Flying clubs and small survey teams need a radio-controlled electric motor glider that is flown by the picture from an onboard camera. They fly it themselves, several times a week, and mend it themselves between flights. It must carry survey instruments or only a camera, soar quietly, and fly slowly enough for pilots who see no more than the picture.

It travels in an ordinary car, and is put together at the field. It starts by hand or rolls from short grass and tarmac. It flies in dry weather, but stands in wet grass and dust. Worn or broken parts should be replaceable with hand tools.

The users already own four-cell packs of 14.8 V and 5000 mAh, 135 × 44 × 34 mm and 500 g, with XT60 plugs. The aircraft must balance with this pack and nothing else aboard. It must take a 14 mm board camera with an M12 lens, or a larger camera with a 1/4 inch screw. Neither may have the aircraft's own parts in its forward view.

| Need | Target or limit |
|---|---|
| Yearly volume | 4,000 |
| Span | at most 2.7 m |
| Longest piece when packed | at most 1.4 m |
| Flying mass with pack, no payload | at most 2.5 kg |
| Payload | 3 kg, in at least 0.8 litre |
| Load factor with full payload | 3 g |
| Slowest flight, pack only | at most 9 m/s |
| Full control up to | 25 m/s |
| Touchdown with full payload | sinking at 1 m/s |
| Drive | 14.8 V, 590 W |
| Larger camera | 5 N |
| Wings on and off | without tools |

---

**Slow flight sets the wing, and the car divides it**

I expect 2.2 kg with the pack and 5.2 kg with the payload. With a lift coefficient of 1.2, a wing of 0.49 m² flies at √(2 × 21.6 / (1.225 × 0.49 × 1.2)) = 7.7 m/s with the pack alone, and at 12 m/s fully loaded. I spread the area over 2.4 m. At 1.8 m the same area would have 1.8 times the induced drag, which is poor for soaring. The full 2.7 m would add root bending.

A one-piece wing would not fit the 1.4 m packing limit, so there are two panels. The fuselage stays whole with its tail on, at 1.23 m.

**Keeping the propeller out of the picture**

A nose motor would turn its propeller in front of the camera and take the pack's place. A motor between twin booms clears the view, but needs a second boom. I put a pusher on a pylon behind the wing, over a single boom. A 254 mm propeller passes 10 mm above the boom.

The high thrust line pushes the nose down. Raising the shaft's rear end by 10° lowers that line by 226 × tan 10° = 40 mm at the balance point.

The motor gives 1050 rpm/V. At 40 A its torque is 0.0091 × 40 = 0.36 N·m. At an estimated 13,000 rpm that is 490 W at the shaft. Half of it becoming useful work would leave about 3 m/s of climb at full load, which flight must confirm.

**A pod that is mostly room**

The fuselage could be moulded in foam halves. With 8 mm walls, a 99 mm pod would lose 14 mm of inner width against a thin shell. I choose one blow-moulded ABS shell of 0.9 mm, with no seam to glue. At 4,000 a year it earns its mould. The process asks for draft in every recess, and the wall thins in tight corners. Openings are routed and holes drilled afterwards.

Such a wall cannot take point loads. Laser-cut 3 mm plywood formers and a moulded nylon spar bridge carry them instead. The payload tray is a floor 66 mm wide, tapering to 51, under 60 mm of clear height: about 1.0 litre round the balance point. At 3 g, a load spread along it stresses the longest span, beside a lightening window, to about 14 MPa.

**Balancing without ballast**

The pack's middle lies 246 mm ahead of the balance mark, and the tail about 730 mm behind it. Each 10 g in the tail therefore needs 30 g at the pack. Tail pieces are moulded in EPO foam at 45 g/l. Wings, flaps, ailerons and tyres are 150 g/l.

Solid wings at that density would weigh about 1.3 kg. They are therefore ribbed and open below, then closed by a glued panel.

**Joining the wings by hand**

Two carbon tubes cross the pod through the bridge, whose bores are reamed straight after moulding. They slide into sleeves in the wings. A nylon clip under each root snaps over the bridge's rail, and a six-pin plug mates as the wing goes home.

At full payload each half lifts 26 N per g at about 0.5 m from the root. Less its own weight, that is 11 N·m. The front joiner, 11.9 mm outside and 10 inside, takes four fifths by stiffness: 8,800 N·mm / 83 mm³ = 106 MPa. The thinner outer spar sees about the same where its sleeve ends. At 3 g both reach some 320 MPa, which needs a proof test.

**Six small servos**

Each 9 g servo stalls at 0.15 N·m. At 25 m/s I take half the dynamic pressure, acting at mid-chord.

An aileron then needs 191 Pa × 0.020 m² × 17.5 mm = 0.07 N·m, and its linkage gives 0.11. This is the closest case. A flap needs 0.05 against 0.14, the elevator 0.06 against 0.16 and the rudder 0.08 against 0.165 N·m. Full aileron, elevator or rudder at that speed exceeds a servo's steady rating, and full flap is level with its 0.048 N·m, so each is for short use.

Tail servos in the pod would need rods some 630 mm long. A 1.8 mm wire of that length buckles at 2.6 N, against the servo's 10 N. I set the servos in the boom's flanks with short rods, although their 18 g there costs 45 g of balancing mass at the pack. The rudder and its servo turn about crossing axes, so its rod has ball links.

**Landing on short grass**

The main gear is one bent strip, 40 × 2.5 mm at the middle, carrying 121 mm foam tyres. Its legs spring at an estimated 6 N/mm. A 1 m/s touchdown at 5.2 kg gives √(6,000 × 2.6) = 125 N a wheel. At the screw holes the stress is 125 × 111 / 37 = 375 MPa.

Aluminium 6061-T6 yields at about 276 and would stay bent. 7075-T6 holds at about 480, but needs wide bends. An inside radius of 17.5 mm strains the outer fibre by 2.5 / 37.5 = 6.7%.

Two screws release the gear. A belly wheel then takes the landings. The tail wheel steers with the rudder, but its load goes into a nylon seat in the boom, not into the rudder's hinges.

**Current, leads and cooling**

The pack feeds a 40 A controller under the battery tray, in the air from two nose scoops. Its 5 A regulator covers six stalled servos at 0.7 A each and the receiver, 4.3 A in all. Phase leads run under the payload tray and up the pylon. Wing servo leads lie in taped channels under the wings. The board camera and the video transmitter have no supply or leads in the model yet; these must be added.

There is no fuse, since it would also cut the radio. Unplugging the pack is the only isolation.

**Building it through one hatch**

The nose bulkhead goes in first, then the wired bridge, rear former, gear seat and the other formers. Belly wheel, tail seat, motor unit and battery tray follow. The tail is screwed on before the payload tray is glued over the leads. Wings, pack, canopy and propeller come last.

The controller comes out with the battery tray on two screws. Tail servos, gear and motor also unscrew. Wing servos are glued, and the gear seat lies under the glued payload tray. These repairs mean cutting glue. The wing servos must be held by screwed brackets instead, and each lead needs a plug beside its servo, as it now ends in the glued root plug. A servo plug is 7.8 mm wide and the lead's channel 3.6 mm, so room for plugs and brackets has to be found in the foam. The payload tray must be held by screws too. From above, a driver reaches only its front, as the radio's shelf and the pod's roof cover the rest, so a hold for its rear has to be worked out. The gear seat must be held by the gear's screws, with stops that keep its nuts over the holes while the gear is off.

**Check against the brief**

- Yearly volume: the moulded, laser-cut and bought parts suit 4,000; cost is not worked out.
- Span: met, 2.40 m.
- Packed length: met, 1.23 m.
- Flying mass: 2.2 kg by estimate; to be confirmed on the scales.
- Balance with the pack alone: to be confirmed by weighing, with the pack fully forward.
- Payload: the room is met at 1.0 litre. Flight with 3 kg is to be tested.
- 3 g: to be tested, at about 320 MPa in the tubes.
- Slowest flight: 7.7 m/s by calculation; to be tested.
- Control at 25 m/s: every servo has torque in hand by calculation; to be tested.
- Touchdown: the strip holds one landing by calculation, at 375 of 480 MPa. The notch at its holes, fatigue from repeated landings, and the belly wheel's load on the 0.9 mm shell have to be worked out. The shell round the strip is to be tested.
- Drive: the ratings meet it, at 14.8 × 40 = 592 W. The propeller's current is to be tested.
- Cameras: missed. The nose port takes the board camera, but points it 23° downward. The port must face straight ahead. The chin's shape round such a port, and how wide a lens then clears the nose above it, have to be worked out. The deck takes the larger camera, but it sees out only with the canopy off. It needs a second canopy, open ahead of the lens and caught at both sides in front, as the present front catch would stand in the picture. It also needs a lens height that clears the nose. Both have to be worked out. Magnets hold the deck down, and their grip with 5 N on it is to be tested. Magnets alone could let a camera drop in flight, so two hook-and-loop straps also tie the deck to its rails.
- Wings without tools: met; a finger on its clip frees each wing.
- Start by hand or rolling: not shown. Thrust, throwing speed and the run on grass have to be worked out, up to 5.2 kg.
- Wet grass and dust: open. The bare plywood must be varnished, the bare steel tail leg and elevator joiner plated, and the open scoops and wheel slot tested with spray and dust.
- Quiet soaring: the propeller doesn't fold, so its drag and noise with the motor off are still to be measured.
- Replaceable parts: partly met, because of the glued parts above. Hinges, wing clips, canopy catches and the tail wheel's leg are glued too, and hinge and clevis pins riveted; they need screwed fixings and removable pins.

Two weak spots remain. A pack of only 200 g would move the balance 0.3 × 246 / 1.9 = 39 mm aft, so lighter packs must be made up to 500 g. The tail wheel's leg is glued into light rudder foam, where I expect the least strength in hand. It needs a twist test.

The model that follows has neither the straight port nor the second canopy, and no supply or leads for the board camera and the video transmitter. Its wing servos, payload tray, gear seat, hinges, wing clips, canopy catches and tail leg are still glued, with no plugs beside the servos. Its hinge and clevis pins are still riveted, and its plywood and spring steel bare. Please don't release the aircraft before all of these are changed.

design.py (build123d, millimetres) builds the pieces and their assembly, and ends with product, the parts list, where each made piece names the folder of its shop programs. Its other words: bodies: what moves as one, the first standing still; joins: how the copies of a body hold; joints: a tree, each at 0 in the pose drawn; loops: pins that close a linkage; cables: drawn only; order: each copy with the way it comes from, and how far; show: about six seconds of the product at work; carries: the load of its use; yearly: how many are made in a year; spec: the ratings, loads, sizes and flows of such a product; drives: what moves each axis; tools: tool points with their payload; balances: it walks, flies, swims or balances. Part 1 of 4:

FILE: design.py
"""X runs aft from the nose, y toward the right wing, z up from the main tyres."""

import math
from functools import cache

from build123d import *


# ---- Fuselage shell
WALL, CANOPY_WALL = 0.9, 1.1
STRETCHED = 0.6  # the part of the wall that is left in tight corners of the mould
FLOOR_CHAMFER, LIP_FILL, LIP_RISE = 0.3, 1.2, 2.8  # of the wing pockets
# Frames: x, keel z, bilge y and z, chine y and z, shoulder y and z, crown z
FRAMES = [
    (0, 148, 4, 149, 5, 150, 4.5, 151, 152.5),
    (7, 145.5, 9.5, 147.5, 12, 150, 10, 153, 160),
    (20, 139, 17, 143, 20.5, 150, 17, 160, 171),
    (40, 126, 25, 131, 29, 150, 24, 171, 184),
    (70, 106, 32, 115, 37.5, 149, 32.5, 180, 200),
    (115, 100, 42, 114, 45, 148, 41, 187, 219),
    (160, 96, 46, 113, 48.5, 148, 44.5, 193, 236),
    (200, 94, 46.5, 113, 49.5, 149, 45.5, 197, 248),
    (250, 92, 44.5, 112, 49, 152, 44.5, 203, 259),
    (290, 91, 41.5, 111, 46.5, 159, 41.5, 213, 263.5),
    (350, 91, 37, 110, 42, 178, 37, 227, 266),
    (420, 91.5, 31.5, 109, 35, 200, 31, 239, 269.5),
    (480, 92, 28, 108, 28.5, 212, 25.5, 254, 277),
    (545, 93, 26, 107, 24.5, 220, 21, 267, 287),
    (620, 94, 25, 106, 25, 200, 21, 240, 262),
    (750, 95, 23.5, 106, 23.5, 165, 20, 185, 205),
    (940, 96, 19, 106, 19, 150, 17, 165, 180),
    (1020, 96, 19, 106, 19, 150, 17, 165, 180),
    (1065, 97, 16.5, 106, 16.5, 150, 15, 165, 180),
    (1115, 100, 13, 107, 13, 150, 12, 165, 180),
]
# The pylon's trailing edge and the boom's back, from under the motor to the tail: x, z, half width, depth, roundness
SPINE = [
    (560, 268, 22.5, 22, 0.55), (553, 255, 22.5, 22, 0.55), (546.5, 243, 23, 22.5, 0.55), (543.3, 233, 23.5, 23, 0.55),
    (542, 221, 24.5, 24, 0.55), (541.5, 205, 25, 24, 0.55), (542, 187, 25.5, 24, 0.55), (544.5, 170, 26, 23, 0.55),
    (551, 156, 26, 21, 0.5), (563, 146.5, 26, 19, 0.5), (580, 141, 25.5, 17, 0.45), (602, 139, 25, 15, 0.45),
    (635, 139, 25, 14, 0.4), (690, 139, 24, 14, 0.4), (760, 139, 23.5, 14, 0.35), (850, 139, 21, 13, 0.3),
    (940, 139, 19, 12, 0.25), (1020, 139, 19, 10, 0.25), (1065, 139, 16.5, 9, 0.25), (1125, 139, 13, 9, 0.25),
]
# Bulges, level by level: z, front x, rear x, half width, fullness
CHIN = [(105, 41, 100, 19, 3), (118, 36, 104, 20, 3), (133, 29, 104, 20, 3), (146, 23, 104, 19, 3)]
FAIRING = [(75, 204, 295, 21, 3.2), (84, 196, 301, 22.5, 3), (92, 186, 307, 24.5, 2.8), (99, 172, 311, 28, 2.6), (107, 156, 313, 32, 2.5)]
SKID = [(86, 1042, 1066, 5, 2.4), (89, 1035, 1075, 8, 2.4), (94, 1028, 1083, 10, 2.4), (103, 1020, 1090, 11.5, 2.4)]
PAD = [(128, 674, 751, 17, 5), (135, 676, 749, 16, 5), (143, 679, 746, 15, 5)]  # seat for a video transmitter
PAD_HOLE = (685, 3)  # for its lead: x, diameter
SCOOP_AT, SCOOP_YAW, SCOOP_R, SCOOP_L = (66, 33.5, 131), 6, 10, 48  # cooling inlets
MOUTH_AT, MOUTH_RAKE, MOUTH_D, RAMP_D, RAMP_YAW = (67, 34.5, 131), 8, 13, 16.4, 30  # a scoop's mouth, and the hollow that leads to it
FUNNEL = (4, 35)  # how far ahead of the mouth it starts, and its slope
RIB_Z, RIB_PITCH, RIBS = 133, 8.2, 8
RIB_FRONT, RIB_STEP, RIB_REAR, RIB_R, RIB_HIGH = 434, 8, 516, 2.6, 1.2
SILL = [(10, 169), (128, 187.5), (241, 197)]  # the canopy's lower edge
CANOPY_REAR = [(262, 235), (304, 270)]  # its rear edge, upward from the sill
SEAM_TOP, SEAM_ANGLE = (479, 277), 35  # between pylon and motor cap
BOOM_END, TAIL_CUT_X, TAIL_CUT_Z = 1101, 1003, 133
PYLON_FLAT = (539.5, 194, 210)  # x, from z to z
PORT_AT, PORT_RAKE, PORT_D, PORT_COVER, PORT_BEAD = (37.5, 0, 118), 23, 12.5, 17, 0.4  # takes the M12 lens of a 14 mm camera
HATCH = [(90, 33), (130, 38.5), (250, 38.5), (274, 21)]  # x, half width
HATCH_R = 8
# Screws through the flanks: x, z, half width at the floor of their dimple
FORMER_SCREWS = [(117, 123, 41), (197, 123, 45.5), (278, 198, 42)]
BRIDGE_SCREWS = [(348, 198, 38), (421, 198, 33)]
CAP_SCREWS = [(490, 260, 19.4), (519, 240, 21.4)]
TAIL_SCREWS = [(1045, 124, 15.4), (1091, 112, 12.4)]
DIMPLE_D, SIDE_HOLE, PILOT = 5.6, 2.5, 1.7  # for 2.2 mm tapping screws
AXLE_DIMPLE_D = 12
SEAT_PLAY, POD_PLAY, BRIDGE_PLAY = 0.1, 0.16, 0.6  # between a dimple and what is screwed to it; the same in the pod; between the spar bridge and the wing pockets

# ---- Wing: a flat-bottomed Clark Y section; parts of the chord, parts of the thickness
CLARK_TOP = [(1, 0), (0.9, 0.24), (0.8, 0.45), (0.7, 0.63), (0.6, 0.78), (0.5, 0.9), (0.4, 0.975), (0.3, 1), (0.2, 0.97), (0.1, 0.82), (0.05, 0.675), (0.0125, 0.465)]
CLARK_NOSE = [(0, 0.29), (0.0125, 0.165), (0.05, 0.075), (0.1, 0.03), (0.18, 0)]
EDGE, TIP_EDGE_GAIN = 3.2, 0.013  # thickness of foam trailing edges, which grows along the raised tip
# Ribs: y, leading edge x, trailing edge x, underside z, thickness
ROOT, BREAK, OUTER = (22, 286, 517, 212, 33), (491, 289, 514, 212, 31), (1075, 316, 488, 219.5, 21)
TIP = [OUTER, (1102, 321, 487, 221.5, 19.5), (1128, 337, 487, 227, 16.5), (1152, 363, 489, 234, 13), (1173, 400, 494, 243, 9.5), (1189, 448, 502, 251, 6.5), (1200, 494, 510, 255.5, 5)]
HINGE_X, HINGE_X_OUTER, HINGE_UP = 480, 452, 3
FLAP_Y, END_GAP, ROOT_PLAY = 95, 1.2, 0.4
# Spars: x, z, the sleeve's diameter and length, its bore, the joiner's length. The joiners are ground JOINER_PLAY under the bore
SPARS = [(348, 229, 14, 380, 12, 698), (421, 225.5, 10, 240, 8, 524)]
OUTER_SPAR_BORE, OUTER_SPAR_L, JOINER_STEP, JOINER_PLAY, GLUE = 11, 600, 2, 0.1, 0.05  # a joiner's bore is one step under its sleeve's
JOINER_FLOAT = 1.2  # at each end of the front joiner, so that it never holds a wing off its latch
FOAM_SKIN, WING_TOP_SKIN, RIB_T, LEDGE, PANEL_FRONT, PANEL_REAR, TYRE_WALL = 3.1, 4, 3.4, 3.1, 5, 4.2, 5
HINGE_LAND = (13.6, 19.4)  # stays solid round each hinge's leaf: length, width
WING_RIBS, WING_PANEL_Y, TAIL_RIBS, TAIL_PANEL_Y, TAIL_BOSS = (140, 264.3, 380, 496, 700, 952), 1120, (10, 140), 290, (21, 138.8)
FIN_PANEL_Z, FIN_PANEL_FRONT, FIN_PANEL_REAR, FIN_WEB_X = (171, 182, 215, 278, 300, 312), 11, 14, -56  # the web, from the hinge line
SQUEEZE = 0.4  # of foam under a horn and on the tail seat
CLIP_X, CLIP_W, CLIP_Z, CLIP_T = 404, 13, 216, 2.4
CLIP_TIP, CLIP_CATCH, CLIP_ROOT, CLIP_END, CLIP_BARB, CLIP_NOSE = 9, 17, 70, 86, 1.5, 1.2  # along y
CLIP_PEGS, CLIP_PEG_D, CLIP_PEG_L, CLIP_RIBS, CLIP_OPENING = (74, 82), 3, 6, (51, 55, 59), (48, 83)
LEAD_X, LEAD_W, LEAD_DEEP = -35, 3.6, 5.5  # channel for the servo leads, ahead of the hinge line
LEAD_TAPE, FLAP_TAPES, AILERON_TAPES = (12, 220, 0.05), (150, 375), (135,)  # clear tape over it: a strip's size, and their middles along each hinge line
# A six-pin plug in each root meets its socket as the wing goes home
ROOT_PLUG, ROOT_PLUG_NOSE, ROOT_SOCKET_L, ROOT_PLUG_Z = (16, 9, 8), (12, 8, 4.5), 12, 217
MARK_X, MARK_RING, MARK_LINE, MARK_W, MARK_HIGH = 360, (132, 16), (200, 224), 1.2, 0.4  # the raised balance mark under each wing: y and diameter; from y to y

# ---- Tail: a symmetric section; parts of the chord, parts of the thickness
TAIL_FOIL = [(0.015, 0.33), (0.06, 0.63), (0.15, 0.89), (0.3, 1), (0.5, 0.92), (0.7, 0.7), (0.85, 0.42), (1, 0)]
TAIL_Z, ELEVATOR_X = 141, 1114
# Grams a litre, set by each mould's charge. Tailplane, fin, their panels, elevator and rudder are light EPO, so that
# the pack alone balances the aircraft; the other foam pieces are dense
TAIL_DENSITY, FOAM_DENSITY = 45, 150
# Tailplane ribs: y, leading edge x, trailing edge x, thickness
TAILPLANE = [(0, 1004, 1151, 16), (90, 1009, 1149, 15.5), (180, 1017, 1145, 14.5), (250, 1024, 1143, 13), (280, 1034, 1145, 11.5), (300, 1050, 1148, 9.5), (313, 1078, 1150, 7), (319, 1104, 1151, 5)]
RUDDER_X, RUDDER_RAKE = 1118, 17.7  # the hinge line, where it passes the tailplane
# Fin levels: z, leading edge x, thickness, thickness at the hinge
# The dorsal fillet starts blunt
FIN = [(139.1, 876, 20, 13), (142.6, 879, 20, 13), (145, 920, 20, 13), (148, 944, 20, 13), (159, 982, 20, 13), (178, 1006, 19.5, 13), (215, 1028, 18.5, 12.5), (278, 1062, 16, 11.5), (308, 1087, 14, 11), (325, 1110, 11, 9.5), (333, 1135, 7.5, 7), (336, 1160, 4, 4)]
# Rudder levels: z, trailing edge x, thickness at the hinge
RUDDER = [(105, 1184, 10), (109, 1191, 12), (118, 1195, 13), (180, 1194, 13), (225, 1199, 12.5), (280, 1215, 11.5), (308, 1226, 11), (325, 1230, 9.5), (333, 1226, 7), (336, 1219, 4)]

# ---- Drive
MOTOR_AT, MOTOR_TILT = (543, 0, 266.5), 10
MOTOR_D, MOTOR_L, MOTOR_BASE, MOTOR_SHAFT, MOTOR_SHAFT_END = 39, 24, 5, 4, 39  # 4023 outrunner
STATOR_D, MOTOR_BEARING, MOTOR_BEARINGS = 32, (13, 5), (1, 16)  # two 624 bearings
MOTOR_HOLES = [(9.5, 45), (12.5, 135), (9.5, 225), (12.5, 315)]  # standard 19 and 25 cross, M3: radius, angle
CAP_WALL, CAP_FIREWALL, CAP_TAB_T, CAP_TAB_W, CAP_TAB_L = 1.6, 2.5, 5.5, 5, 11.5
CAP_WIRES, CAP_SHAFT_HOLE, CAP_VENT = (-13.8, 7), 8, (507.5, 17, 5)  # place and size of each
CAP_JOINS = [(492, 275), (532, 281), (536, 244)]  # x and z of the screws that join the cap's halves, from the right
CAP_BOSS, CAP_WELL, CAP_FLOOR, CAP_SPIGOT = 6.8, 4.6, 2.8, (4.4, 1)
COLLET_AT, COLLET_L, CONE_L, CONE_D, COLLET_M, COLLET_THREAD, COLLET_BORE, SLIT, SLIT_L = 26, 31, 7, 8.4, 6, 11, 14, 0.6, 11
WASHER_AT, WASHER_L, WASHER_D, WASHER_FLANGE = 28, 11, 12, 15
PROP_D, PROP_PITCH, HUB_D, HUB_L, PROP_ANGLE = 254, 127, 14.5, 10, 50
# Blade sections: radius, chord, thickness, blade angle (0: that of the pitch)
BLADE = [(4, 9, 4.4, 8), (12, 12, 4.3, 20), (22, 17, 4, 31), (38, 23, 3.4, 0), (58, 25.5, 2.8, 0), (80, 24, 2.3, 0), (100, 20, 1.9, 0), (115, 15, 1.6, 0), (123, 10, 1.4, 0), (PROP_D / 2, 4.5, 1.3, 0)]
BLADE_EDGE = 0.9
SPINNER_D, SPINNER_L, SPINNER_THREAD, SPINNER_DRILL, TOMMY_D, TOMMY_Z = 14, 19, 12, 13.5, 2.5, 16

# ---- Hinges and linkages. Each is laid out from its hinge line: x aft, y along the line, the horn toward -z
HINGE_GAP, NOSE_BEVEL, TOP_BEVEL, LOW_BEVEL, FIXED_BEVEL = 0.6, 20, 13, 25, 4
LEAF_L, LEAF_BAR, LEAF_T, LEAF_LOW, LEAF_TOP = 10, 12, 1.6, -2.6, 0.8
KNUCKLE_D, KNUCKLE_W, KNUCKLE_PLAY, FORK_W, NOTCH_W, HINGE_PIN = 4.2, 1.8, 1.2, 6, 8.6, 1.5  # the play takes up the foam's scatter in pitch
FLAP_HINGES, AILERON_HINGES, ELEVATOR_HINGES, RUDDER_HINGES = (128, 281, 445), (45, 255, 530), (-235, -85, 85, 235), (40, 162)
FLAP_HORN, AILERON_HORN, RUDDER_HORN = 310, 295, -20
HORN_SEAT, HORN_WEB, HORN_X, HORN_BASE, HORN_T, BACKPLATE_T = -3, 4.5, 15, (14, 13), 1.6, 1.2
HORN_POSTS, POST_D, HORN_HOLE_X, HORN_HOLES, LINK_PIN = (7.4, 7.4), 4.6, 11, (-15, -19.5), 2
RIVET_PLAY, PIN_PLAY = 0.02, 0.1  # a set rivet fills its outer holes, and turns in the middle one
CLEVIS_L, CLEVIS_W, CLEVIS_SLOT, CLEVIS_GAP, CLEVIS_THREAD = 20, 5, 9, 2, 7
ROD_D, ROD_THREAD, ROD_SPARE = 1.8, 12, 7  # wire for a rolled M2 thread
STOPPER_D, STOPPER_L, STOPPER_BORE_Z, STOPPER_STUD = 6, 7.5, 3, 4.5
BALL_D, BALL_Z, BALL_CUP_L, BALL_CUP_THREAD = 4.8, 4.5, 15, 7  # the rudder's ball links
# 9 g servo: case length, width, depth below and height above the ears' underside
SERVO_L, SERVO_W, SERVO_DOWN, SERVO_UP = 22.8, 12.2, 15.9, 6.8
SERVO_EARS, SERVO_EAR_T, SERVO_PITCH, SERVO_HOLE, SERVO_MID, SERVO_COLLAR, SERVO_SPLINE = 32.3, 2.5, 27.8, 2, -5.3, 4, 4.8
ARM_TOP, ARM_T, ARM_R, ARM_REACH = 15, 1.5, 14.5, 17.5
WING_SERVO = (-58, 3.3)  # x and z of its shaft
BOOM_Y, TAIL_SERVO_Z, RUDDER_SERVO_X, ELEVATOR_SERVO_X = 18.6, 116, 970, 995
SERVO_FRAME, SERVO_BOSS, SERVO_PILOT, FRAME_PAD, FRAME_GLUE = (36, 17, 1.6), (5, 7), 1.5, (4, 9, 0.6), 0.1
ELEVATOR_CUT, RUDDER_NOTCH = [(10.5, 13), (38, 37)], (15, -8, 14)  # room for each other
JOINER_D, JOINER_X, JOINER_HALF, JOINER_LEG, WIRE_BEND = 2, 6, 24, 9.5, 4  # the elevator's joining wire
STIFFENER_X, STIFFENER_D, STIFFENER_BORE, STIFFENER_L = 1063, 3, 2, 520

# ---- Tail mounting
SEAT_T, SEAT_LUG, SEAT_FOOT_Z, SEAT_RIB, FORK_RIB = 2, (8, 5.5), 99.5, 1.8, 4
SEAT_WINDOWS = [(1017, 19, 24), (1062, 22, 20)]  # x, length, width
LEG_FORK, LEG_FORK_Z, LEG_PLAY, KEEPER_Z, KEEPER_D = (6.5, 7.5, 11.5), 94.5, 0.2, 96.6, 2  # a screw across the fork keeps the tail wheel's leg in it
FIN_POSTS, FIN_POST_D, FOOT_Z, FOOT_POST_TOP, FOOT_TOP, FOOT_T = (1034, 1080), 7.6, 149.5, 158, 170, 2.6
FIN_LINE = (1038, 1090, 161)  # the moulded line on the fin's sides
TILLER_Z, TILLER_L, LEG_KNEE_Z, LEG_D, COLLAR_L = 109.5, 14, 88.5, 2.5, 4.5

# ---- Wheels: tyre radius and half width, rim radius, barrel radius, hub half length, axle diameter
MAIN_WHEEL, BELLY_WHEEL, TAIL_WHEEL = (60.5, 22, 23, 17, 14, 5), (36, 11, 17, 13, 12.3, 5), (21, 7, 9.5, 6.8, 6.5, LEG_D)
HUB_WALL, WHEEL_PLAY = 1.5, 0.25
MAIN_AXLE, BELLY_AXLE, TAIL_AXLE = (317, 137, MAIN_WHEEL[0]), (247, 88, 21.5), (1150, 76)  # x, y, z; x, z, half width; x, z
WHEEL_SLOT, BELLY_SPACER = (74, 26, 6), (5.2, 8, 8)  # the wheel drops out through its slot; bore, diameter and length
GEAR_X, GEAR_W, GEAR_TOP, GEAR_T, GEAR_R = 337, 40, 109.5, 2.5, 17.5  # 7075-T6 needs wide bends, and the knees stand high enough to leave the axles a flat seat
GEAR_FLAT, GEAR_KNEE, GEAR_TAB_W, GEAR_TAB_DROP, GEAR_SCREW_Y = 34, (121.7, 80), 22, 9, 20
GEAR_SEAT, GEAR_SEAT_LIP, GEAR_COVER_HALF, GEAR_COVER_WALL = (46.4, 52, 2), (1.5, 3), 31, 1.6
GEAR_CORNER, GEAR_HOLE, AXLE_HOLE = 5, 4.5, 4.2
AXLE_HEAD, AXLE_JOURNAL, AXLE_THREAD = (8, 3), 29, 10

# ---- Inside the pod
PLY, TRAY_Z, DECK_Z = 3, 129, 176
BRIDGE_WALL, BRIDGE_RAIL, BRIDGE_FOOT, BRIDGE_SHOULDER_Z, BORE_LEAD_IN = 1.8, 7, (6, 10.5), 210.75, 0.7
SHELF, SHELF_T, SHELF_TONGUE = (250, 313), 1.5, (232, 11)  # the bridge's front carries the radio: from x to x; from x, half width
# Formers: front face x, bottom z, top z, half width between the cheeks, and a window each side for leads and air: y, z, width, height
FORMERS = [(111, 107, DECK_Z + PLY, 27.5, (14, 118, 22, 12)), (191, 102, DECK_Z + PLY, 27.5, (25, 115, 12, 14)), (281, 112, 208.85, 35, (29, 120.5, 12, 9))]
FORMER_PLAY, FORMER_TAB, FORMER_WEB, CHEEK_WINDOW, BAY_TOP, SLOT_PLAY = 1, 16, 4, (134, 159), 192, 0.2
BLOCK, BLOCK_TAB = (5.6, 11), (3, 5, 6)  # a screw block's width and length; its tab's width, length and place
BATTERY_TRAY, TRAY_PRONGS, TRAY_SCREW_Y = (40, 204, 22), (9, 15.5, 62), 14  # from x to x, half width; from y to y, and the end of the room for a nose camera
PAYLOAD_TRAY, PAYLOAD_WINDOWS, PAYLOAD_SLOTS = [(205, 33), (370, 33), (480, 25.5)], [(248, 48, 44), (303, 26, 44), (337, 22, 44), (383, 36, 42), (432, 42, 32)], (214, 471)
TRAY_FOOT = (459, 20, 93.8)  # front face x, width, bottom z
DECK, DECK_NOTCH_Y, RAIL_W = (102, 203, 34.5), 31, 9  # from x to x, half width; a pack 50 wide passes between the rails
DECK_STRAPS = (123, 182)  # round the deck and its rails, ahead of the camera and behind it
MAGNET_PITCH, MAGNET, MAGNET_HOLE = 63, (6, 3), 6.1
BULKHEAD_X, BULKHEAD_TOP = 41, 172
BATTERY, BATTERY_X, STRAPS, STRAP = (135, 44, 34), 113.5, (96, 168), (16, 1.2)
BATTERY_PAD, BATTERY_PAD_AT, BUMPER = (100, 12, 2), (120, 15), (40, 30, 2)
CONTROLLER, CONTROLLER_X, TAPE, TIE = (44, 26, 11), 139, 0.1, (2.5, 1)
RECEIVER, RECEIVER_X = (36, 24, 11), 268
Y_SOCKET, Y_SOCKETS = (9, 11, 12), [(306, 6), (306, -6)]
PLUG, PLUG_PITCH, PLUG_IN, PLUG_GRIP, CORE_D = (2.5, 7.8, 14), 3.2, 6, 0.02, 1.1  # three-pin servo plug
XT60, XT60_PINS, XT60_AT, LEAD_BEND = (16, 15.6, 8.2), 7.2, (240, 11), 20
CATCH_X, CATCH_W, CATCH_T, CATCH_FREE, CATCH_LAP, CATCH_BARB = 222, 10, 1.5, 11, 9, 1.5
ARCHES, ARCH_T, ARCH_DEEP, ARCH_PEG, ARCH_PLAY = (99, 213), 0.9, 7, 4, 0.15  # ribs across the canopy, whose ends locate it in the hatch

# ================================================================ Shapes that several pieces use
def sin(degrees):
    return math.sin(math.radians(degrees))


def cos(degrees):
    return math.cos(math.radians(degrees))


def tan(degrees):
    return math.tan(math.radians(degrees))


def steps(start, end, count):
    return [start + (end - start) * k / (count - 1) for k in range(count)]


def eased(rows, at):
    """The row at that station, on curves that pass through the given rows and never overshoot them."""
    k = max(0, min(sum(r[0] <= at for r in rows), len(rows) - 1) - 1)
    rates = [[(v - u) / (b[0] - a[0]) for u, v in zip(a, b)] for a, b in zip(rows, rows[1:])]
    slopes = [[2 * p * q / (p + q) if p * q > 0 else 0 for p, q in zip(rates[max(i - 1, 0)], rates[min(i, len(rates) - 1)])] for i in (k, k + 1)]
    h = rows[k + 1][0] - rows[k][0]
    t = (at - rows[k][0]) / h
    return [(1 + 2 * t) * (1 - t) ** 2 * a + t * (1 - t) ** 2 * h * p + t * t * (3 - 2 * t) * b + t * t * (t - 1) * h * q for a, b, p, q in zip(rows[k], rows[k + 1], *slopes)]


def between(a, b, at):
    """The row at that station on the straight line through two rows."""
    return [u + (v - u) * (at - a[0]) / (b[0] - a[0]) for u, v in zip(a, b)]


def outline(points, corners):
    """A closed outline that is smooth from each corner (a place in the list) to the next."""
    ring = [*points, *points]
    runs = [ring[a:b + 1] for a, b in zip(corners, [*corners[1:], corners[0] + len(points)])]
    return Wire([Edge.make_line(*run) if len(run) == 2 else Edge.make_spline(run, parameters=list(range(len(run)))) for run in runs])


def inset(rings, wall):
    """Sections of the surface that lies one wall inside the given sections."""
    inner = []
    for i, ring in enumerate(rings):
        before, after = rings[max(i - 1, 0)], rings[min(i + 1, len(rings) - 1)]
        axis = sum((p.cross(q) for p, q in zip(ring, [*ring[1:], ring[0]])), Vector()).normalized()
        inner.append([])
        for j, p in enumerate(ring):
            coming, going = (p - ring[j - 1]).normalized(), (ring[(j + 1) % len(ring)] - p).normalized()
            inward, along = axis.cross(coming + going).normalized(), after[j] - before[j]
            inner[-1].append(p + inward * wall * math.hypot(1, along.dot(inward) / along.dot(axis)))
    return inner


def block(x0, x1, y0, y1, z0, z1):
    return Solid.make_box(abs(x1 - x0), abs(y1 - y0), abs(z1 - z0), Plane((min(x0, x1), min(y0, y1), min(z0, z1))))


def wedge(x0, x1, y0, y1, z0, z1, draft=1.0):
    """A block that narrows from z0 to z1."""
    d = abs(z1 - z0) * tan(draft)
    (x0, x1), (y0, y1) = sorted((x0, x1)), sorted((y0, y1))
    return Solid.make_loft([Wire.make_polygon([(x0 + e, y0 + e, z), (x1 - e, y0 + e, z), (x1 - e, y1 - e, z), (x0 + e, y1 - e, z)]) for z, e in ((z0, 0), (z1, d))], ruled=True)


def peg(start, end, d, draft=0.0):
    """A round bar, d across at its start, that narrows by the draft."""
    way = Vector(end) - Vector(start)
    plane = Plane(start, z_dir=way)
    return Solid.make_cone(d / 2, d / 2 - way.length * tan(draft), way.length, plane) if draft else Solid.make_cylinder(d / 2, way.length, plane)


def across(profile, y0, y1):
    """A side profile (x, z), drawn out from y0 to y1."""
    return Solid.extrude(Face(Wire.make_polygon([(x, y0, z) for x, z in profile])), (0, y1 - y0, 0))


def both(*shapes):
    """The shapes on the right side, and their mirror images on the left."""
    return [s for shape in shapes for s in (shape, shape.mirror(Plane.XZ))]


def largest(shape):
    return max(shape.solids(), key=lambda s: s.volume)


def hollow(outer, inner, plane):
    """The wall between two bodies, on the near side of a plane at which it is open."""
    faces, ends = [], []
    for body in (outer, inner):
        kept = largest(body.cut(plane * block(-900, 900, -900, 900, 0, 1500))).faces()
        ends += [f for f in kept if f.geom_type == GeomType.PLANE and abs(plane.to_local_coords(f.center()).Z) < 1e-4]
        faces += [f for f in kept if f not in ends]
    return Solid(Shell([*faces, Face(ends[0].outer_wire(), [ends[1].outer_wire()])]))


def bent_wire(corners, d, radius):
    """Round wire along straight lines, bent at each corner."""
    corners = [Vector(p) for p in corners]
    edges, last = [], corners[0]
    for a, b, c in zip(corners, corners[1:], corners[2:]):
        coming, going = (b - a).normalized(), (c - b).normalized()
        reach = radius * tan(coming.get_angle(going) / 2)
        edges += [Edge.make_line(last, b - coming * reach), Edge.make_tangent_arc(b - coming * reach, coming, last := b + going * reach)]
    path = Wire([*edges, Edge.make_line(last, corners[-1])])
    return Solid.sweep(Face(Wire.make_circle(d / 2, Plane(corners[0], z_dir=corners[1] - corners[0]))), path)


# ================================================================ The fuselage's skin
def bezier(a, b, c, d, count):
    return [tuple((1 - t) ** 3 * p + 3 * t * (1 - t) ** 2 * q + 3 * t * t * (1 - t) * r + t ** 3 * s for p, q, r, s in zip(a, b, c, d)) for t in steps(0, 1, count)]


def frame(x):
    """Points round the fuselage at x: belly, flank, side and crown."""
    _, keel, bilge_y, bilge_z, chine_y, chine_z, y, z, crown = eased(FRAMES, x)
    corner = y + (y - chine_y) / (z - chine_z) * (crown - z) * 0.8
    belly = bezier((0, keel), (0.45 * bilge_y, keel), (0.85 * bilge_y, keel + 0.25 * (bilge_z - keel)), (bilge_y, bilge_z), 6)
    top = bezier((y, z), (y + 0.69 * (corner - y), z + 0.55 * (crown - z)), (0.58 * corner, crown), (0, crown), 7)
    half = [*belly, (chine_y, chine_z), *top]
    return [Vector(x, a, b) for a, b in half] + [Vector(x, -a, b) for a, b in half[-2:0:-1]]


FRAME_CORNERS = [5, 6, 7, 19, 20, 21]


def flank_y(x, z):
    """Half the fuselage's width at that place."""
    half = frame(x)[:14]
    return next(between((p.Z, p.Y), (q.Z, q.Y), z)[1] for p, q in zip(half, half[1:]) if p.Z <= z <= q.Z)


def hull(wall, start):
    stations = [1.5 * wall, 4.5, 8, 13, 20, 29, 40, 52, 66, 82, *range(100, 580, 24), *range(590, 1116, 35)]
    rings = [frame(x) for x in stations if x >= start]
    return Solid.make_loft([outline(ring, FRAME_CORNERS) for ring in (inset(rings, wall) if wall else rings)])


def spine_cut(wall=0.0):
    """What rounds the pylon's trailing edge and the boom's back."""
    sections = []
    for i, (x, z, half, depth, roundness) in enumerate(SPINE):
        before, after = (Vector(r[0], 0, r[1]) for r in (SPINE[max(i - 1, 0)], SPINE[min(i + 1, len(SPINE) - 1)]))
        at = Vector(x, 0, z)
        way = sum((v.normalized() for v in (at - before, after - at) if v.length), Vector()).normalized()
        inward, points = Vector(way.Z, 0, -way.X), []
        for t in (1.15 * sin(a) / sin(70) for a in steps(-70, 70, 17)):
            slope = depth / half * (2 * roundness * t + 6 * (1 - roundness) * t ** 5)
            shift = wall / math.hypot(1, slope)
            points.append(at + Vector(0, half * t - shift * slope, 0) + inward * (depth * (roundness * t * t + (1 - roundness) * t ** 6) + shift))
        sections.append(outline([*points, *(at + Vector(0, side * 1.5 * half, 0) - inward * 6 for side in (1, -1))], [0, 16, 17, 18]))
    level = [row[1] for row in SPINE].index(SPINE[-1][1])
    return Solid.make_loft(sections[:level + 1]).fuse(Solid.make_loft(sections[level:], ruled=True))


def bulge(levels, wall=0.0):
    """A rounded bulge; the room in it ends one wall short of its first and last level."""
    rings = []
    for z in steps(levels[0][0] + wall, levels[-1][0] - wall, 9):
        _, front, rear, half, full = eased(levels, z)
        power = lambda v: math.copysign(abs(v) ** (2 / full), v) if abs(v) > 1e-9 else 0
        turns = [a - 5 * (full - 2) ** 0.7 * sin(4 * a) for a in range(0, 360, 15)]
        rings.append([Vector((front + rear) / 2 + (rear - front) / 2 * power(cos(a)), half * power(sin(a)), z) for a in turns])
    rings = inset(rings, wall) if wall else rings
    return Solid.make_loft([Wire([Edge.make_spline(ring[6:] + ring[:6], periodic=True, parameters=list(range(25)))]) for ring in rings])


MOUTH = Plane(MOUTH_AT, z_dir=(-cos(MOUTH_RAKE), sin(MOUTH_RAKE), 0))
INFLOW = Vector(cos(RAMP_YAW), -sin(RAMP_YAW), 0)


def scoop(wall=0.0):
    """The air inlet on the right cheek: a bullet, cut off at its mouth."""
    r = SCOOP_R - STRETCHED * wall
    with BuildPart() as bullet:
        with BuildSketch():
            with BuildLine():
                Polyline((-3, r - 0.3), (-3, 0), (SCOOP_L, 0), (SCOOP_L, r - 6))
                Spline((SCOOP_L, r - 6), (SCOOP_L / 2, r - 1.2), (8, r), (-3, r - 0.3))
            make_face()
        revolve(axis=Axis.X)
    return (Location(SCOOP_AT) * Rot(Z=SCOOP_YAW) * Rot(X=180) * bullet.part.solid()).cut(MOUTH * block(-30, 30, -30, 30, -wall, 20))


def scoop_ramp(wall=0.0):
    """The hollow in the flank ahead of the mouth; it ends in a funnel, whose tip is drilled out."""
    d, knee = RAMP_D + 2 * wall, MOUTH.origin - INFLOW * (FUNNEL[0] - wall * tan(FUNNEL[1] / 2))
    return peg(knee, knee - INFLOW * 26, d).fuse(peg(knee, knee + INFLOW * 9, d, FUNNEL[1])) & (MOUTH * block(-30, 30, -30, 30, -wall - 0.2, 40))


def flank_ribs(wall=0.0):
    """The raised ribs on the right rear flank; each sinks into it at both ends."""
    ribs = []
    for k in range(RIBS):
        z = RIB_Z + k * RIB_PITCH
        front, middle, rear = (Vector(x, flank_y(x, z) + RIB_HIGH - RIB_R, z) for x in steps(RIB_FRONT + k * RIB_STEP, RIB_REAR - wall / 2, 3))
        path = [front - Vector(4, 1.8, 0), front, middle, rear, rear + Vector(4, -3.6, 0)]
        ribs.append(Solid.make_loft([Wire.make_circle(RIB_R - wall, Plane(p, x_dir=(0, -1, 0), z_dir=(1, 0, 0))) for p in path], ruled=True))
    return ribs


MOTOR = Plane(MOTOR_AT, x_dir=(0, 1, 0), z_dir=(cos(MOTOR_TILT), 0, sin(MOTOR_TILT)))  # z runs aft along the shaft, y is up
SEAM = Plane((SEAM_TOP[0], 0, SEAM_TOP[1]), x_dir=(cos(SEAM_ANGLE), 0, -sin(SEAM_ANGLE)), z_dir=(sin(SEAM_ANGLE), 0, cos(SEAM_ANGLE)))


@cache
def skin(wall=0.0, start=0):
    """Pod, canopy, pylon, motor cap and boom as one body; with a wall, the room in it."""
    cut = hull(wall, start).cut(spine_cut(wall)).cut(MOTOR * block(-40, 40, -30, 60, -wall, 60))
    return min(cut.solids(), key=lambda s: s.center().X)


def canopy_cut(lower=0.0):
    """All that lies over the sill and ahead of the canopy's rear edge."""
    corner = Vector(*SILL[2]) + Vector(0.6, -0.95) * lower
    with BuildPart() as cut:
        with BuildSketch(Plane.XZ):
            with BuildLine():
                sill = ThreePointArc(*((x, z - lower) for x, z in SILL[:2]), corner)
                rear = ThreePointArc(corner, *(Vector(*p) + Vector(0.75, -0.66) * lower for p in CANOPY_REAR))
                Polyline(rear @ 1, (CANOPY_REAR[1][0], 290), (SILL[0][0], 290), sill @ 0)
            make_face()
        extrude(amount=70, both=True)
    return cut.part.solid()


# ================================================================ Wing and tail skins
def wing_rib(y, front, rear, bottom, thick, grow=0.0, on=lambda x, z: 0):
    """The section's curve from the trailing edge over the nose, its flat bottom and its blunt edge; y counts from the surface that it lies on."""
    front, rear, bottom, thick, edge = front - grow, rear + grow, bottom - grow, thick + 2 * grow, EDGE + 2 * grow + TIP_EDGE_GAIN * max(y - OUTER[0], 0)
    at = lambda x, z: (x, y + on(x, z), z)
    top = [at(front + u * (rear - front), bottom + v * thick + edge * (1 - v) * max(u - 0.3, 0) / 0.7) for u, v in CLARK_TOP]
    nose = [at(front + u * (rear - front), bottom + v * thick) for u, v in CLARK_NOSE]
    knots = [-math.sqrt(u) for u, _ in CLARK_TOP] + [math.sqrt(u) for u, _ in CLARK_NOSE]
    return Wire([Edge.make_spline(top + nose, parameters=knots), Edge.make_line(nose[-1], at(rear, bottom)), Edge.make_line(at(rear, bottom), top[0])])


def wing_row(y):
    return between(ROOT, BREAK, y) if y <= BREAK[0] else between(BREAK, OUTER, y) if y <= OUTER[0] else eased(TIP, y)


@cache
def wing_skin(start=ROOT[0]):
    panel = Solid.make_loft([wing_rib(*row) for row in (wing_row(start), BREAK, OUTER)], ruled=True)
    return panel.fuse(Solid.make_loft([wing_rib(*row) for row in TIP])).solid()


def tail_rib(y, front, rear, thick):
    side = [(front + u * (rear - front), (v * (thick - EDGE * u) + EDGE * u) / 2) for u, v in TAIL_FOIL]
    points = [*((x, y, TAIL_Z + h) for x, h in side[::-1]), (front, y, TAIL_Z), *((x, y, TAIL_Z - h) for x, h in side)]
    knots = [math.sqrt(u) for u, _ in TAIL_FOIL]
    return Wire([Edge.make_spline(points, parameters=[*(-k for k in knots[::-1]), 0, *knots]), Edge.make_line(points[-1], points[0])])


@cache
def tailplane_skin():
    ribs = [eased(TAILPLANE, y) for y in (0, 30, 75, 125, 175, 220, 255, 280, 297, 308, 315, 319)]
    return Solid.make_loft([tail_rib(-y, *rest) for y, *rest in ribs[:0:-1]] + [tail_rib(*row) for row in ribs])


def rudder_x(z):
    return RUDDER_X + (z - TAIL_Z) * tan(RUDDER_RAKE)


def fin_level(z, front, thick, rear_thick):
    rear = rudder_x(z) - HINGE_GAP
    side = [(front + u / 0.7 * (rear - 1 - front), (v * thick if u <= 0.3 else between((0.7, rear_thick), (1, thick), v)[1]) / 2) for u, v in TAIL_FOIL[:6]]
    points = [*((x, h, z) for x, h in side[::-1]), (front, 0, z), *((x, -h, z) for x, h in side)]
    knots = [math.sqrt(u) for u, _ in TAIL_FOIL[:6]]
    back = [points[-1], (rear, -0.5, z), (rear, 0.5, z), points[0]]
    return Wire([Edge.make_spline(points, parameters=[*(-k for k in knots[::-1]), 0, *knots]), *(Edge.make_line(a, b) for a, b in zip(back, back[1:]))])


@cache
def fin_skin():
    return Solid.make_loft([fin_level(*eased(FIN, z)) for z in (FIN[0][0], 140.8, 142.6, 143.8, 145.3, 149, 155, 164, 177, 195, 220, 250, 278, 298, 313, 323, 330, 334, 336)])


@cache
def rudder_skin():
    levels = []
    for z, rear, thick in (eased(RUDDER, z) for z in (105, 107, 111, 118, 130, 150, 180, 215, 250, 280, 300, 314, 324, 330, 334, 336)):
        nose = rudder_x(z) + HINGE_GAP
        side = [(nose, 0.5), (nose + thick / 2 * tan(NOSE_BEVEL), thick / 2), (rear, EDGE / 2)]
        levels.append(Wire.make_polygon([*((x, h, z) for x, h in side), *((x, -h, z) for x, h in side[::-1])]))
    return Solid.make_loft(levels)


# ================================================================ Fuselage
PORT = Plane(PORT_AT, x_dir=(0, 1, 0), z_dir=(-cos(PORT_RAKE), 0, -sin(PORT_RAKE)))
SIDE_SCREWS = FORMER_SCREWS + BRIDGE_SCREWS + CAP_SCREWS + TAIL_SCREWS
TAIL_SERVO_MIDS = [(RUDDER_SERVO_X - SERVO_MID, 1), (ELEVATOR_SERVO_X + SERVO_MID, -1)]  # x, side
SERVO_WINDOW = (SERVO_L + CORE_D + 0.5, SERVO_W + 0.6, 1.2)  # the lead passes beside the case
CLIP_WINDOW, CLIP_WINDOW_Z = (CLIP_W + 4, 7, 2), CLIP_Z + 1.7
ROOT_PLUG_X, PLUG_WINDOW = HINGE_X + LEAD_X, (ROOT_PLUG_NOSE[0] + 3, ROOT_PLUG_NOSE[2] + 2, 2)
BRIDGE_HALF = ROOT[0] - WALL - BRIDGE_PLAY
GEAR_SCREWS = [(GEAR_X, side * GEAR_SCREW_Y) for side in (1, -1)]


def dimple(x, z, y, d, wall):
    return peg((x, y - wall, z), (x, y + 9, z), d + 1.2 * wall, -25)


def servo_seat(x, side, wall):
    """A shallow flat in the boom's flank, under a servo's ears."""
    long, high = SERVO_EARS / 2 + 1 + wall, SERVO_W / 2 + 1 + wall
    return Plane((x, side * BOOM_Y, TAIL_SERVO_Z), x_dir=(1, 0, 0), z_dir=(0, side, 0)) * wedge(-long, long, -high, high, -wall, 3, -30)


def wing_pocket(wall):
    """The recess for the right wing's root. Inside, the wall fills its upper lip, and thins round its rear corner."""
    _, front, rear, bottom, thick = ROOT
    floor, rear = ROOT[0] - SEAT_PLAY, rear - (1 - STRETCHED) * wall
    rib = lambda y, grow, higher=0, **more: wing_rib(y, front, rear, bottom, thick + higher, ROOT_PLAY + grow, **more)
    lip = [rib(-wall - LIP_FILL, wall + 0.1, on=flank_y), rib(wall, wall + 0.2, LIP_RISE, on=flank_y)] if wall else []
    pocket = Solid.make_loft([rib(floor - wall, -FLOOR_CHAMFER), rib(floor + FLOOR_CHAMFER, wall), *lip, rib(floor + 30, wall + 0.5, LIP_RISE if wall else 0)], ruled=True)
    x, z = rear + ROOT_PLAY + wall, bottom - ROOT_PLAY - wall
    return pocket.cut(across([(x - 2.2, z - 1), (x + 1, z - 1), (x + 1, z + 2.2)], 0, 60)) if wall else pocket


def blown(wall=0.0, pylon_stock=0.0):
    """The fuselage as the mould forms it; with a wall, the room in it."""
    flat_x, flat_low, flat_high = PYLON_FLAT
    notch = [(GEAR_W / 2 + 0.1, GEAR_TOP + wall), (GEAR_W / 2 + 0.6 + wall, GEAR_TOP - 0.5), (GEAR_W / 2 + 0.6 + wall, 80)]
    chin = bulge(CHIN, wall).cut(PORT * block(-30, 30, -40, 40, -wall, 20))
    with BuildPart() as body:
        add(skin(wall))
        add([canopy_cut(wall), SEAM * block(-20, 120, -50, 50, pylon_stock + WALL - wall, 80), *both(scoop_ramp(wall))], mode=Mode.SUBTRACT)
        add([chin, *(bulge(levels, wall) for levels in (FAIRING, SKID, PAD)), *both(scoop(wall), *flank_ribs(wall))])
        add(both(wing_pocket(wall), *(dimple(*screw, DIMPLE_D, wall) for screw in SIDE_SCREWS), dimple(*BELLY_AXLE, AXLE_DIMPLE_D, wall)), mode=Mode.SUBTRACT)
        add([servo_seat(x, side, wall) for x, side in TAIL_SERVO_MIDS], mode=Mode.SUBTRACT)
        add(across([(GEAR_X + side * x, z) for side in (1, -1) for x, z in notch[::side]], -60, 60), mode=Mode.SUBTRACT)
        add(across([(flat_x - wall, flat_low), (flat_x - wall, flat_high), (flat_x + 6 - wall, flat_high + 12), (flat_x + 6 - wall, flat_low - 12)], -25, 25), mode=Mode.SUBTRACT)
    return body.part.solid()


def hatch_outline():
    with BuildSketch() as hatch:
        Polygon(*[(x, -y) for x, y in HATCH], *HATCH[::-1], align=None)
        fillet(hatch.vertices(), HATCH_R)
    return hatch.sketch


def shell_holes():
    """What is drilled in the shell: mouth, direction, diameter, depth."""
    holes = []
    for side in (1, -1):
        flank = [(x, y, z, SIDE_HOLE) for x, z, y in SIDE_SCREWS] + [(BELLY_AXLE[0], BELLY_AXLE[2], BELLY_AXLE[1], BELLY_WHEEL[5] + 0.1)]
        flank += [(x, ROOT[0], z, bore) for x, z, _, _, bore, _ in SPARS]
        flank += [(x + k * SERVO_PITCH / 2, BOOM_Y, TAIL_SERVO_Z, SERVO_HOLE) for x, s in TAIL_SERVO_MIDS if s == side for k in (1, -1)]
        holes += [((x, side * y, z), (0, -side, 0), d, 2 + d / 2) for x, y, z, d in flank]
        holes.append((*((v.X, side * v.Y, v.Z) for v in (MOUTH.origin - INFLOW * 2.5, INFLOW)), MOUTH_D, 10.5))
    holes.append(((PAD_HOLE[0], 0, PAD[-1][0]), (0, 0, -1), PAD_HOLE[1], 3))
    holes += [((x, y, GEAR_TOP), (0, 0, 1), GEAR_HOLE, 3) for x, y in GEAR_SCREWS]
    holes += [((x, 0, SKID[0][0]), (0, 0, 1), 7, 18) for x in FIN_POSTS]
    return holes + [(PORT_AT, tuple(-PORT.z_dir), PORT_D, 5)]


def make_fuselage_shell():
    with BuildPart() as shell:
        add(hollow(blown(0, 1), blown(WALL, 1), Plane.YZ.offset(BOOM_END)))
        add([SEAM * block(-20, 120, -50, 50, 0, 80), block(TAIL_CUT_X, BOOM_END + 1, -30, 30, TAIL_CUT_Z, 160)], mode=Mode.SUBTRACT)
        with BuildSketch(Plane.XY.offset(SILL[0][1] + 8)):
            add(hatch_outline())
        extrude(amount=90, mode=Mode.SUBTRACT)
        with BuildSketch(Plane.XY.offset(FAIRING[0][0] - 1)):
            with Locations((BELLY_AXLE[0], 0)):
                RectangleRounded(*WHEEL_SLOT)
        extrude(amount=5, mode=Mode.SUBTRACT)
        with BuildSketch(Plane.XZ):
            with Locations((CLIP_X, CLIP_WINDOW_Z)):
                RectangleRounded(*CLIP_WINDOW)
            with Locations((ROOT_PLUG_X, ROOT_PLUG_Z)):
                RectangleRounded(*PLUG_WINDOW)
        extrude(amount=ROOT[0] + 1, both=True, mode=Mode.SUBTRACT)
        for x, side in TAIL_SERVO_MIDS:
            with BuildSketch(Plane.XZ.offset(-side * BOOM_Y)):
                with Locations((x, TAIL_SERVO_Z)):
                    RectangleRounded(*SERVO_WINDOW)
            extrude(amount=3, both=True, mode=Mode.SUBTRACT)
        add([peg(Vector(at) - Vector(way), Vector(at) + Vector(way) * depth, d) for at, way, d, depth in shell_holes()], mode=Mode.SUBTRACT)
    return shell.part


def sill_z(x):
    return Edge.make_three_point_arc(*SILL).find_intersection_points(Axis((x, 0, 0), (0, 1, 0)))[0].Y


# The catches' outer faces, level with the deck: x points outward, under the hatch's edge
CATCHES = [Location((HATCH[0][0] + 0.03, 0, sill_z(HATCH[0][0])), (0, 0, 180)), *(Location((CATCH_X, side * (HATCH[1][1] - 0.03), sill_z(CATCH_X) - 0.3), (0, 0, 90 * side)) for side in (1, -1))]


def canopy_ribs():
    ribs = [place * wedge(-0.25, 1.55, -CATCH_W / 2 - 1, CATCH_W / 2 + 1, CATCH_FREE + 40, CATCH_FREE, 0.5) for place in CATCHES]
    return [rib & skin(WALL) for rib in ribs]

def canopy_arch(x):
    """A rib across the canopy. Its ends reach down inside the hatch's edges."""
    sill, edge = sill_z(x), min(between(*HATCH[:2], x - ARCH_T)[1], HATCH[1][1]) - ARCH_PLAY
    foot, crown = sill - ARCH_PEG, eased(FRAMES, x)[-1] - CANOPY_WALL - ARCH_DEEP
    plate = wedge(x - ARCH_T / 2, x + ARCH_T / 2, -60, 60, foot, 270, -0.55)
    with BuildPart() as arch:
        add(plate & skin(WALL) & canopy_cut(-SEAT_PLAY))
        with BuildSketch(Plane.YZ.offset(x)):
            Polygon((1.5 - edge, foot), (edge - 1.5, foot), (edge - 0.02, sill - 1.5), (edge, sill + 1), (-edge, sill + 1), (0.02 - edge, sill - 1.5), align=None)
        add(plate & extrude(amount=2, both=True, mode=Mode.PRIVATE))
        with BuildSketch(Plane.YZ.offset(x)):
            with Locations((0, foot - 3)):
                Ellipse(edge - ARCH_PEG, crown - foot + 3)
        extrude(amount=2, both=True, mode=Mode.SUBTRACT)
    return arch.part


def make_canopy():
    with BuildPart() as canopy:
        add(hollow(skin(), skin(CANOPY_WALL), Plane.YZ.offset(CANOPY_REAR[1][0] + 20)))
        add(canopy_cut(-SEAT_PLAY), mode=Mode.INTERSECT)
        add([*canopy_ribs(), *(canopy_arch(x) for x in ARCHES)])
    return canopy.part


def make_canopy_catch():
    """A springy hook, glued to a rib of the canopy; squeezing the canopy's sides lets it go"""
    under = -WALL - 0.3
    with BuildPart() as catch:
        with BuildSketch(Plane.XZ):
            Polygon((0, CATCH_FREE + CATCH_LAP), (-CATCH_T, CATCH_FREE + CATCH_LAP), (-CATCH_T, under - 5), (-0.5, under - 5), (CATCH_BARB, under - 0.8), (CATCH_BARB, under), (0, under), align=None)
        extrude(amount=CATCH_W / 2, both=True, taper=0.5)
    return catch.part


def make_port_cover():
    """A soft plug; it is pulled out to fit a camera."""
    r, neck = PORT_D / 2 - GLUE, -WALL - 0.1
    with BuildPart() as cover:
        with BuildSketch():
            RectangleRounded(PORT_COVER, PORT_COVER, 4)
        extrude(amount=1.2, taper=2)
        with BuildSketch(Plane.XZ):
            Polygon((r - 1.2, 0), (r, 0), (r, neck), (r + PORT_BEAD, neck - 0.4), (r - 0.4, neck - 2), (r - 1.2, neck - 2), align=None)
        revolve(axis=Axis.Z)
    return cover.part


CAP = Plane(MOTOR_AT, x_dir=MOTOR.z_dir, z_dir=MOTOR.y_dir)  # x runs aft along the shaft
ALONG_Y = Plane((0, 0, 0), x_dir=(1, 0, 0), z_dir=(0, 1, 0))  # its y is down


def cap_tabs():
    """Two tongues a side that reach into the pylon, in the seam's frame: along the seam, and outer half width."""
    return [(SEAM.to_local_coords(Vector(x, 0, z)).X, y - WALL - SEAT_PLAY) for x, z, y in CAP_SCREWS]


@cache
def over_seam(wall=0.0):
    """The pylon's top, from a little under the seam; with a wall, the room in it."""
    return skin(wall, 400 if wall else 0) & (SEAM * block(-20, 120, -50, 50, -10, 80))


def cap_room():
    """All that lies on the right, over the seam; the seam's face has draft."""
    return SEAM * Solid.extrude(Face(Wire.make_polygon([(-20, 0, 0), (-20, 40, 40 * tan(0.55)), (-20, 40, 80), (-20, 0, 80)])), (140, 0, 0))


def firewall_t(y):
    return CAP_FIREWALL + abs(y) * tan(0.55)


def firewall_holes(side):
    """One half's motor screws, and the holes for the shaft's end and the motor leads, as if it lay on the right."""
    holes = [*((side * r * cos(a), r * sin(a), 3.3) for r, a in MOTOR_HOLES if side * cos(a) > 0), (0, 0, CAP_SHAFT_HOLE), (0, *CAP_WIRES)]
    return [MOTOR * peg((y, up, 1), (y, up, -CAP_FIREWALL - 0.6), d) for y, up, d in holes]


def cap_vent():
    x, length, width = CAP_VENT
    with BuildPart() as vent:
        with BuildSketch(Plane.XY.offset(SEAM_TOP[1] - 5)):
            with Locations((x, 0)):
                SlotOverall(length, width)
        extrude(amount=20)
    return vent.part.solid()


def cap_wells():
    """In the right half: the wells for the screws' heads, and their holes."""
    return [hole for x, z in CAP_JOINS for hole in (peg((x, CAP_FLOOR, z), (x, 30, z), CAP_WELL, -0.55), peg((x, CAP_SPIGOT[1] + 0.1, z), (x, CAP_FLOOR, z), SIDE_HOLE))]


def cap_half(side):
    """Half of the motor cap, as if it lay on the right. The left half's bosses have the pilots, and enter those of the right half."""
    spigot_d, spigot_l = CAP_SPIGOT
    tongues = [SEAM * (ALONG_Y * wedge(u - CAP_TAB_W / 2, u + CAP_TAB_W / 2, -5, CAP_TAB_L, 26, y - CAP_TAB_T, 0.55)) for u, y in cap_tabs()]
    firewall = MOTOR * Solid.extrude(Face(Wire.make_polygon([(-1, -40, 1), (30, -40, 1), (30, -40, -firewall_t(30)), (0, -40, -firewall_t(0)), (-1, -40, -firewall_t(0))])), (0, 80, 0))
    with BuildPart() as half:
        add(hollow(over_seam(), over_seam(CAP_WALL), -SEAM.offset(-1)))
        add([shape & over_seam(WALL) for shape in (firewall, *tongues)])
        add(cap_room(), mode=Mode.INTERSECT)
        add([tongue & block(400, 600, 0, y, 200, 300) for tongue, (_, y) in zip(tongues, cap_tabs())])
        if side > 0:
            add([peg((x, 0, z), (x, 26, z), CAP_BOSS, -0.55) & over_seam(WALL) for x, z in CAP_JOINS])
            add([*cap_wells(), *(peg((x, 0, z), (x, spigot_l + 0.1, z), spigot_d + 0.15) for x, z in CAP_JOINS)], mode=Mode.SUBTRACT)
        else:
            add([peg((x, -spigot_l - 0.1, z), (x, 26, z), spigot_d, -0.55) & over_seam(WALL) for x, z in CAP_JOINS])
            add([peg((x, -spigot_l - 0.1, z), (x, 26, z), PILOT + 0.05, 0.55) & over_seam(CAP_WALL) for x, z in CAP_JOINS], mode=Mode.SUBTRACT)
        add([cap_vent(), *firewall_holes(side), *(peg((x, y, z), (x, y - CAP_TAB_T - 2, z), PILOT) for x, z, y in CAP_SCREWS)], mode=Mode.SUBTRACT)
    return CAP.location.inverse() * half.part.solid()


def make_right_motor_cap():
    with BuildPart() as cap:
        add(cap_half(1))
    return cap.part


def make_left_motor_cap():
    with BuildPart() as cap:
        add(cap_half(-1).mirror(Plane.XZ))
    return cap.part


# ---- The spar bridge
BRIDGE_TOP, SOCKET_SEAT_Z = CLIP_Z - 0.1, ROOT_PLUG_Z - ROOT_PLUG[2] / 2
BRIDGE_END = ROOT_PLUG_X + ROOT_PLUG[0] / 2 + 2.5


def bridge_line():
    """The upper edge of the bridge's rails, (x, z): it rises to each joiner's tube, and dips under the root sockets."""
    line, half = [(SHELF[0], BRIDGE_TOP)], ROOT_PLUG[0] / 2 + GLUE
    for x, z, _, _, bore, _ in SPARS:
        r = bore / 2 + BRIDGE_WALL + 0.2
        line += [(x - r - 2.5, BRIDGE_TOP), (x - r, z), (x + r, z), (x + r + 2.5, BRIDGE_TOP)]
    seat = [(-half, BRIDGE_TOP), (-half, SOCKET_SEAT_Z), (half, SOCKET_SEAT_Z), (half, BRIDGE_TOP)]
    return [*line, *((ROOT_PLUG_X + dx, z) for dx, z in seat), (BRIDGE_END, BRIDGE_TOP)]


def over_shoulders():
    """All that lies over the lower lip of the right wing's pocket, or in it."""
    return Solid.extrude(Face(Wire.make_polygon([(200, y, z) for y, z in ((BRIDGE_HALF, BRIDGE_SHOULDER_Z - BRIDGE_HALF * tan(0.55)), (60, BRIDGE_SHOULDER_Z - 60 * tan(0.55)), (60, 260), (BRIDGE_HALF, 260))])), (300, 0, 0))


def bridge_pins():
    """In each foot on the right: the screw's pilot, and a slot that cores it out."""
    pins, deep = [], BRIDGE_FOOT[1] - 1.3
    for x, z, y in BRIDGE_SCREWS:
        pins += [peg((x, y, z), (x, y - deep - 1, z), PILOT + 0.1, 0.55), ALONG_Y * wedge(x - 1.2, x + 1.2, -z - 3.2, 2 - BRIDGE_SHOULDER_Z, y, y - deep - 1, 0.55)]
    return pins


@cache
def bridge_blank():
    """One frame holds both joiners, the root sockets and the radio. Its shoulders lift the pod by the lips of the wing pockets, and the wing clips hook over its rails."""
    w, low, (foot_w, foot_l) = BRIDGE_WALL, BRIDGE_TOP - BRIDGE_RAIL, BRIDGE_FOOT
    high, seat, stop = SPARS[0][1] + 1, ROOT_PLUG[0] / 2 + GLUE, BRIDGE_HALF - ROOT_SOCKET_L - GLUE
    lean = (high - BRIDGE_TOP) * tan(0.55)
    rail = wedge(SHELF[0], BRIDGE_END, CLIP_CATCH - lean, CLIP_CATCH + w + lean, high, low, 0.55) & across([*bridge_line(), (BRIDGE_END, low), (SHELF[0], low)], 0, 30)
    with BuildPart() as bridge:
        add(both(rail))
        add([block(SHELF[0] + 0.5, SHELF[1], -CLIP_CATCH - 1, CLIP_CATCH + 1, BRIDGE_TOP - SHELF_T, BRIDGE_TOP), block(SHELF_TONGUE[0], SHELF[0] + 1, -SHELF_TONGUE[1], SHELF_TONGUE[1], BRIDGE_TOP - SHELF_T - 1, BRIDGE_TOP)])
        add([block(ROOT_PLUG_X - seat, ROOT_PLUG_X + seat, -CLIP_CATCH - 1, CLIP_CATCH + 1, SOCKET_SEAT_Z - SHELF_T, SOCKET_SEAT_Z), block(ROOT_PLUG_X - 1, ROOT_PLUG_X + 1, -stop, stop, SOCKET_SEAT_Z, SOCKET_SEAT_Z + 1.5)])
        for (x, z, _, _, bore, _), (_, screw_z, screw_y) in zip(SPARS, BRIDGE_SCREWS):
            outer = screw_y - WALL - POD_PLAY + (BRIDGE_TOP - screw_z) * tan(0.55)
            add([peg((x, -BRIDGE_HALF, z), (x, BRIDGE_HALF, z), bore + 2 * w), wedge(x - 1.2, x + 1.2, foot_l - 1 - outer, outer - foot_l + 1, z, screw_z, 0.55)])
            add(both(wedge(x - foot_w / 2, x + foot_w / 2, outer - foot_l - 0.5, outer, BRIDGE_TOP, screw_z - 3, 0.55)))
        add(both(over_shoulders(), *bridge_pins()), mode=Mode.SUBTRACT)
    return bridge.part.solid()


def make_spar_bridge():
    """The bores are reamed straight, so that they hold the joiners at both ends."""
    with BuildPart() as bridge:
        add(bridge_blank())
        for x, z, _, _, bore, _ in SPARS:
            add([peg((x, -BRIDGE_HALF, z), (x, BRIDGE_HALF, z), bore), *both(peg((x, BRIDGE_HALF, z), (x, BRIDGE_HALF - BORE_LEAD_IN - 0.5, z), bore + 2 * BORE_LEAD_IN, 45))], mode=Mode.SUBTRACT)
    return bridge.part


# ---- Plywood, drawn flat
TRAY_TOP = TRAY_Z + PLY
TRAY_SCREW_X = FORMER_SCREWS[1][0]


def former(k):
    """A tray lies between its cheeks. The two in front carry the deck's rails, and pass cooling air; the rear one is a ring, and props the radio's shelf."""
    x, bottom, top, inner, (window_y, window_z, *window) = FORMERS[k]
    (_, screw_z, screw_y), (low, high), (tab_w, tab_l, tab_at) = FORMER_SCREWS[k], CHEEK_WINDOW, BLOCK_TAB
    width = lambda z: min(flank_y(at, z) for at in (x, x + PLY)) - WALL - FORMER_PLAY
    bilge, chine = (eased(FRAMES, x)[i] for i in (3, 5))
    side = [(width(bottom) - 6, bottom), *((width(z), z) for z in (bilge + 4, chine, top))]
    pair = lambda y, z: Locations((y, z), (-y, z))
    with BuildPart() as plate:
        with BuildSketch():
            Polygon(*side, *[(-y, z) for y, z in side[::-1]], align=None)
            with Locations((0, TRAY_Z)):
                Rectangle(2 * inner, BAY_TOP - TRAY_Z, align=(Align.CENTER, Align.MIN), mode=Mode.SUBTRACT)
                Rectangle(FORMER_TAB, PLY, align=(Align.CENTER, Align.MIN))
            with pair(screw_y + 6, screw_z):
                RectangleRounded(2 * (6 + WALL + 0.6), 15, 2, mode=Mode.SUBTRACT)  # passes the dimple as it is turned in
            with pair(screw_y - WALL - POD_PLAY - tab_at, screw_z):
                Rectangle(tab_l + SLOT_PLAY / 2, tab_w + SLOT_PLAY / 2, mode=Mode.SUBTRACT)
            with pair(window_y, window_z):
                RectangleRounded(*window, 3, mode=Mode.SUBTRACT)
            if k == 1:
                with pair(TRAY_SCREW_Y, TRAY_Z - tab_at):
                    Rectangle(tab_w + SLOT_PLAY / 2, tab_l + SLOT_PLAY / 2, mode=Mode.SUBTRACT)
            if k < 2:
                with Locations((0, DECK_Z - PLY)):
                    Rectangle(2 * DECK_NOTCH_Y + SLOT_PLAY, 3 * PLY, align=(Align.CENTER, Align.MIN), mode=Mode.SUBTRACT)
                with pair((inner + width(low)) / 2, (low + high) / 2):
                    RectangleRounded(width(low) - inner - 2 * FORMER_WEB, high - low, 2, mode=Mode.SUBTRACT)
            else:
                with Locations((0, (BAY_TOP + top) / 2)):
                    SlotOverall(52, top - BAY_TOP - 2 * FORMER_WEB, mode=Mode.SUBTRACT)
        extrude(amount=PLY)
    return plate.part


def make_front_former():
    return former(0)


def make_middle_former():
    return former(1)


def make_rear_former():
    return former(2)


def make_screw_block():
    """Its tab, toward -x, is glued in a former before that goes in; the screw enters at z = 0"""
    (width, length), (tab_w, tab_l, tab_at) = BLOCK, BLOCK_TAB
    foot = width / 2 + PLY * tan(1)
    with BuildPart() as boss:
        with BuildSketch():
            Circle(width / 2)
            Polygon((0, width / 2), (-PLY, foot), (-PLY, -foot), (0, -width / 2), align=None)
        extrude(amount=-length)
        add(peg((0, 0, 0), (0, 0, -length), PILOT + 0.1, 0.55), mode=Mode.SUBTRACT)
        add(block(-PLY, 0.4 - 2 * PLY, -tab_w / 2, tab_w / 2, -tab_at - tab_l / 2, -tab_at + tab_l / 2))
    return boss.part
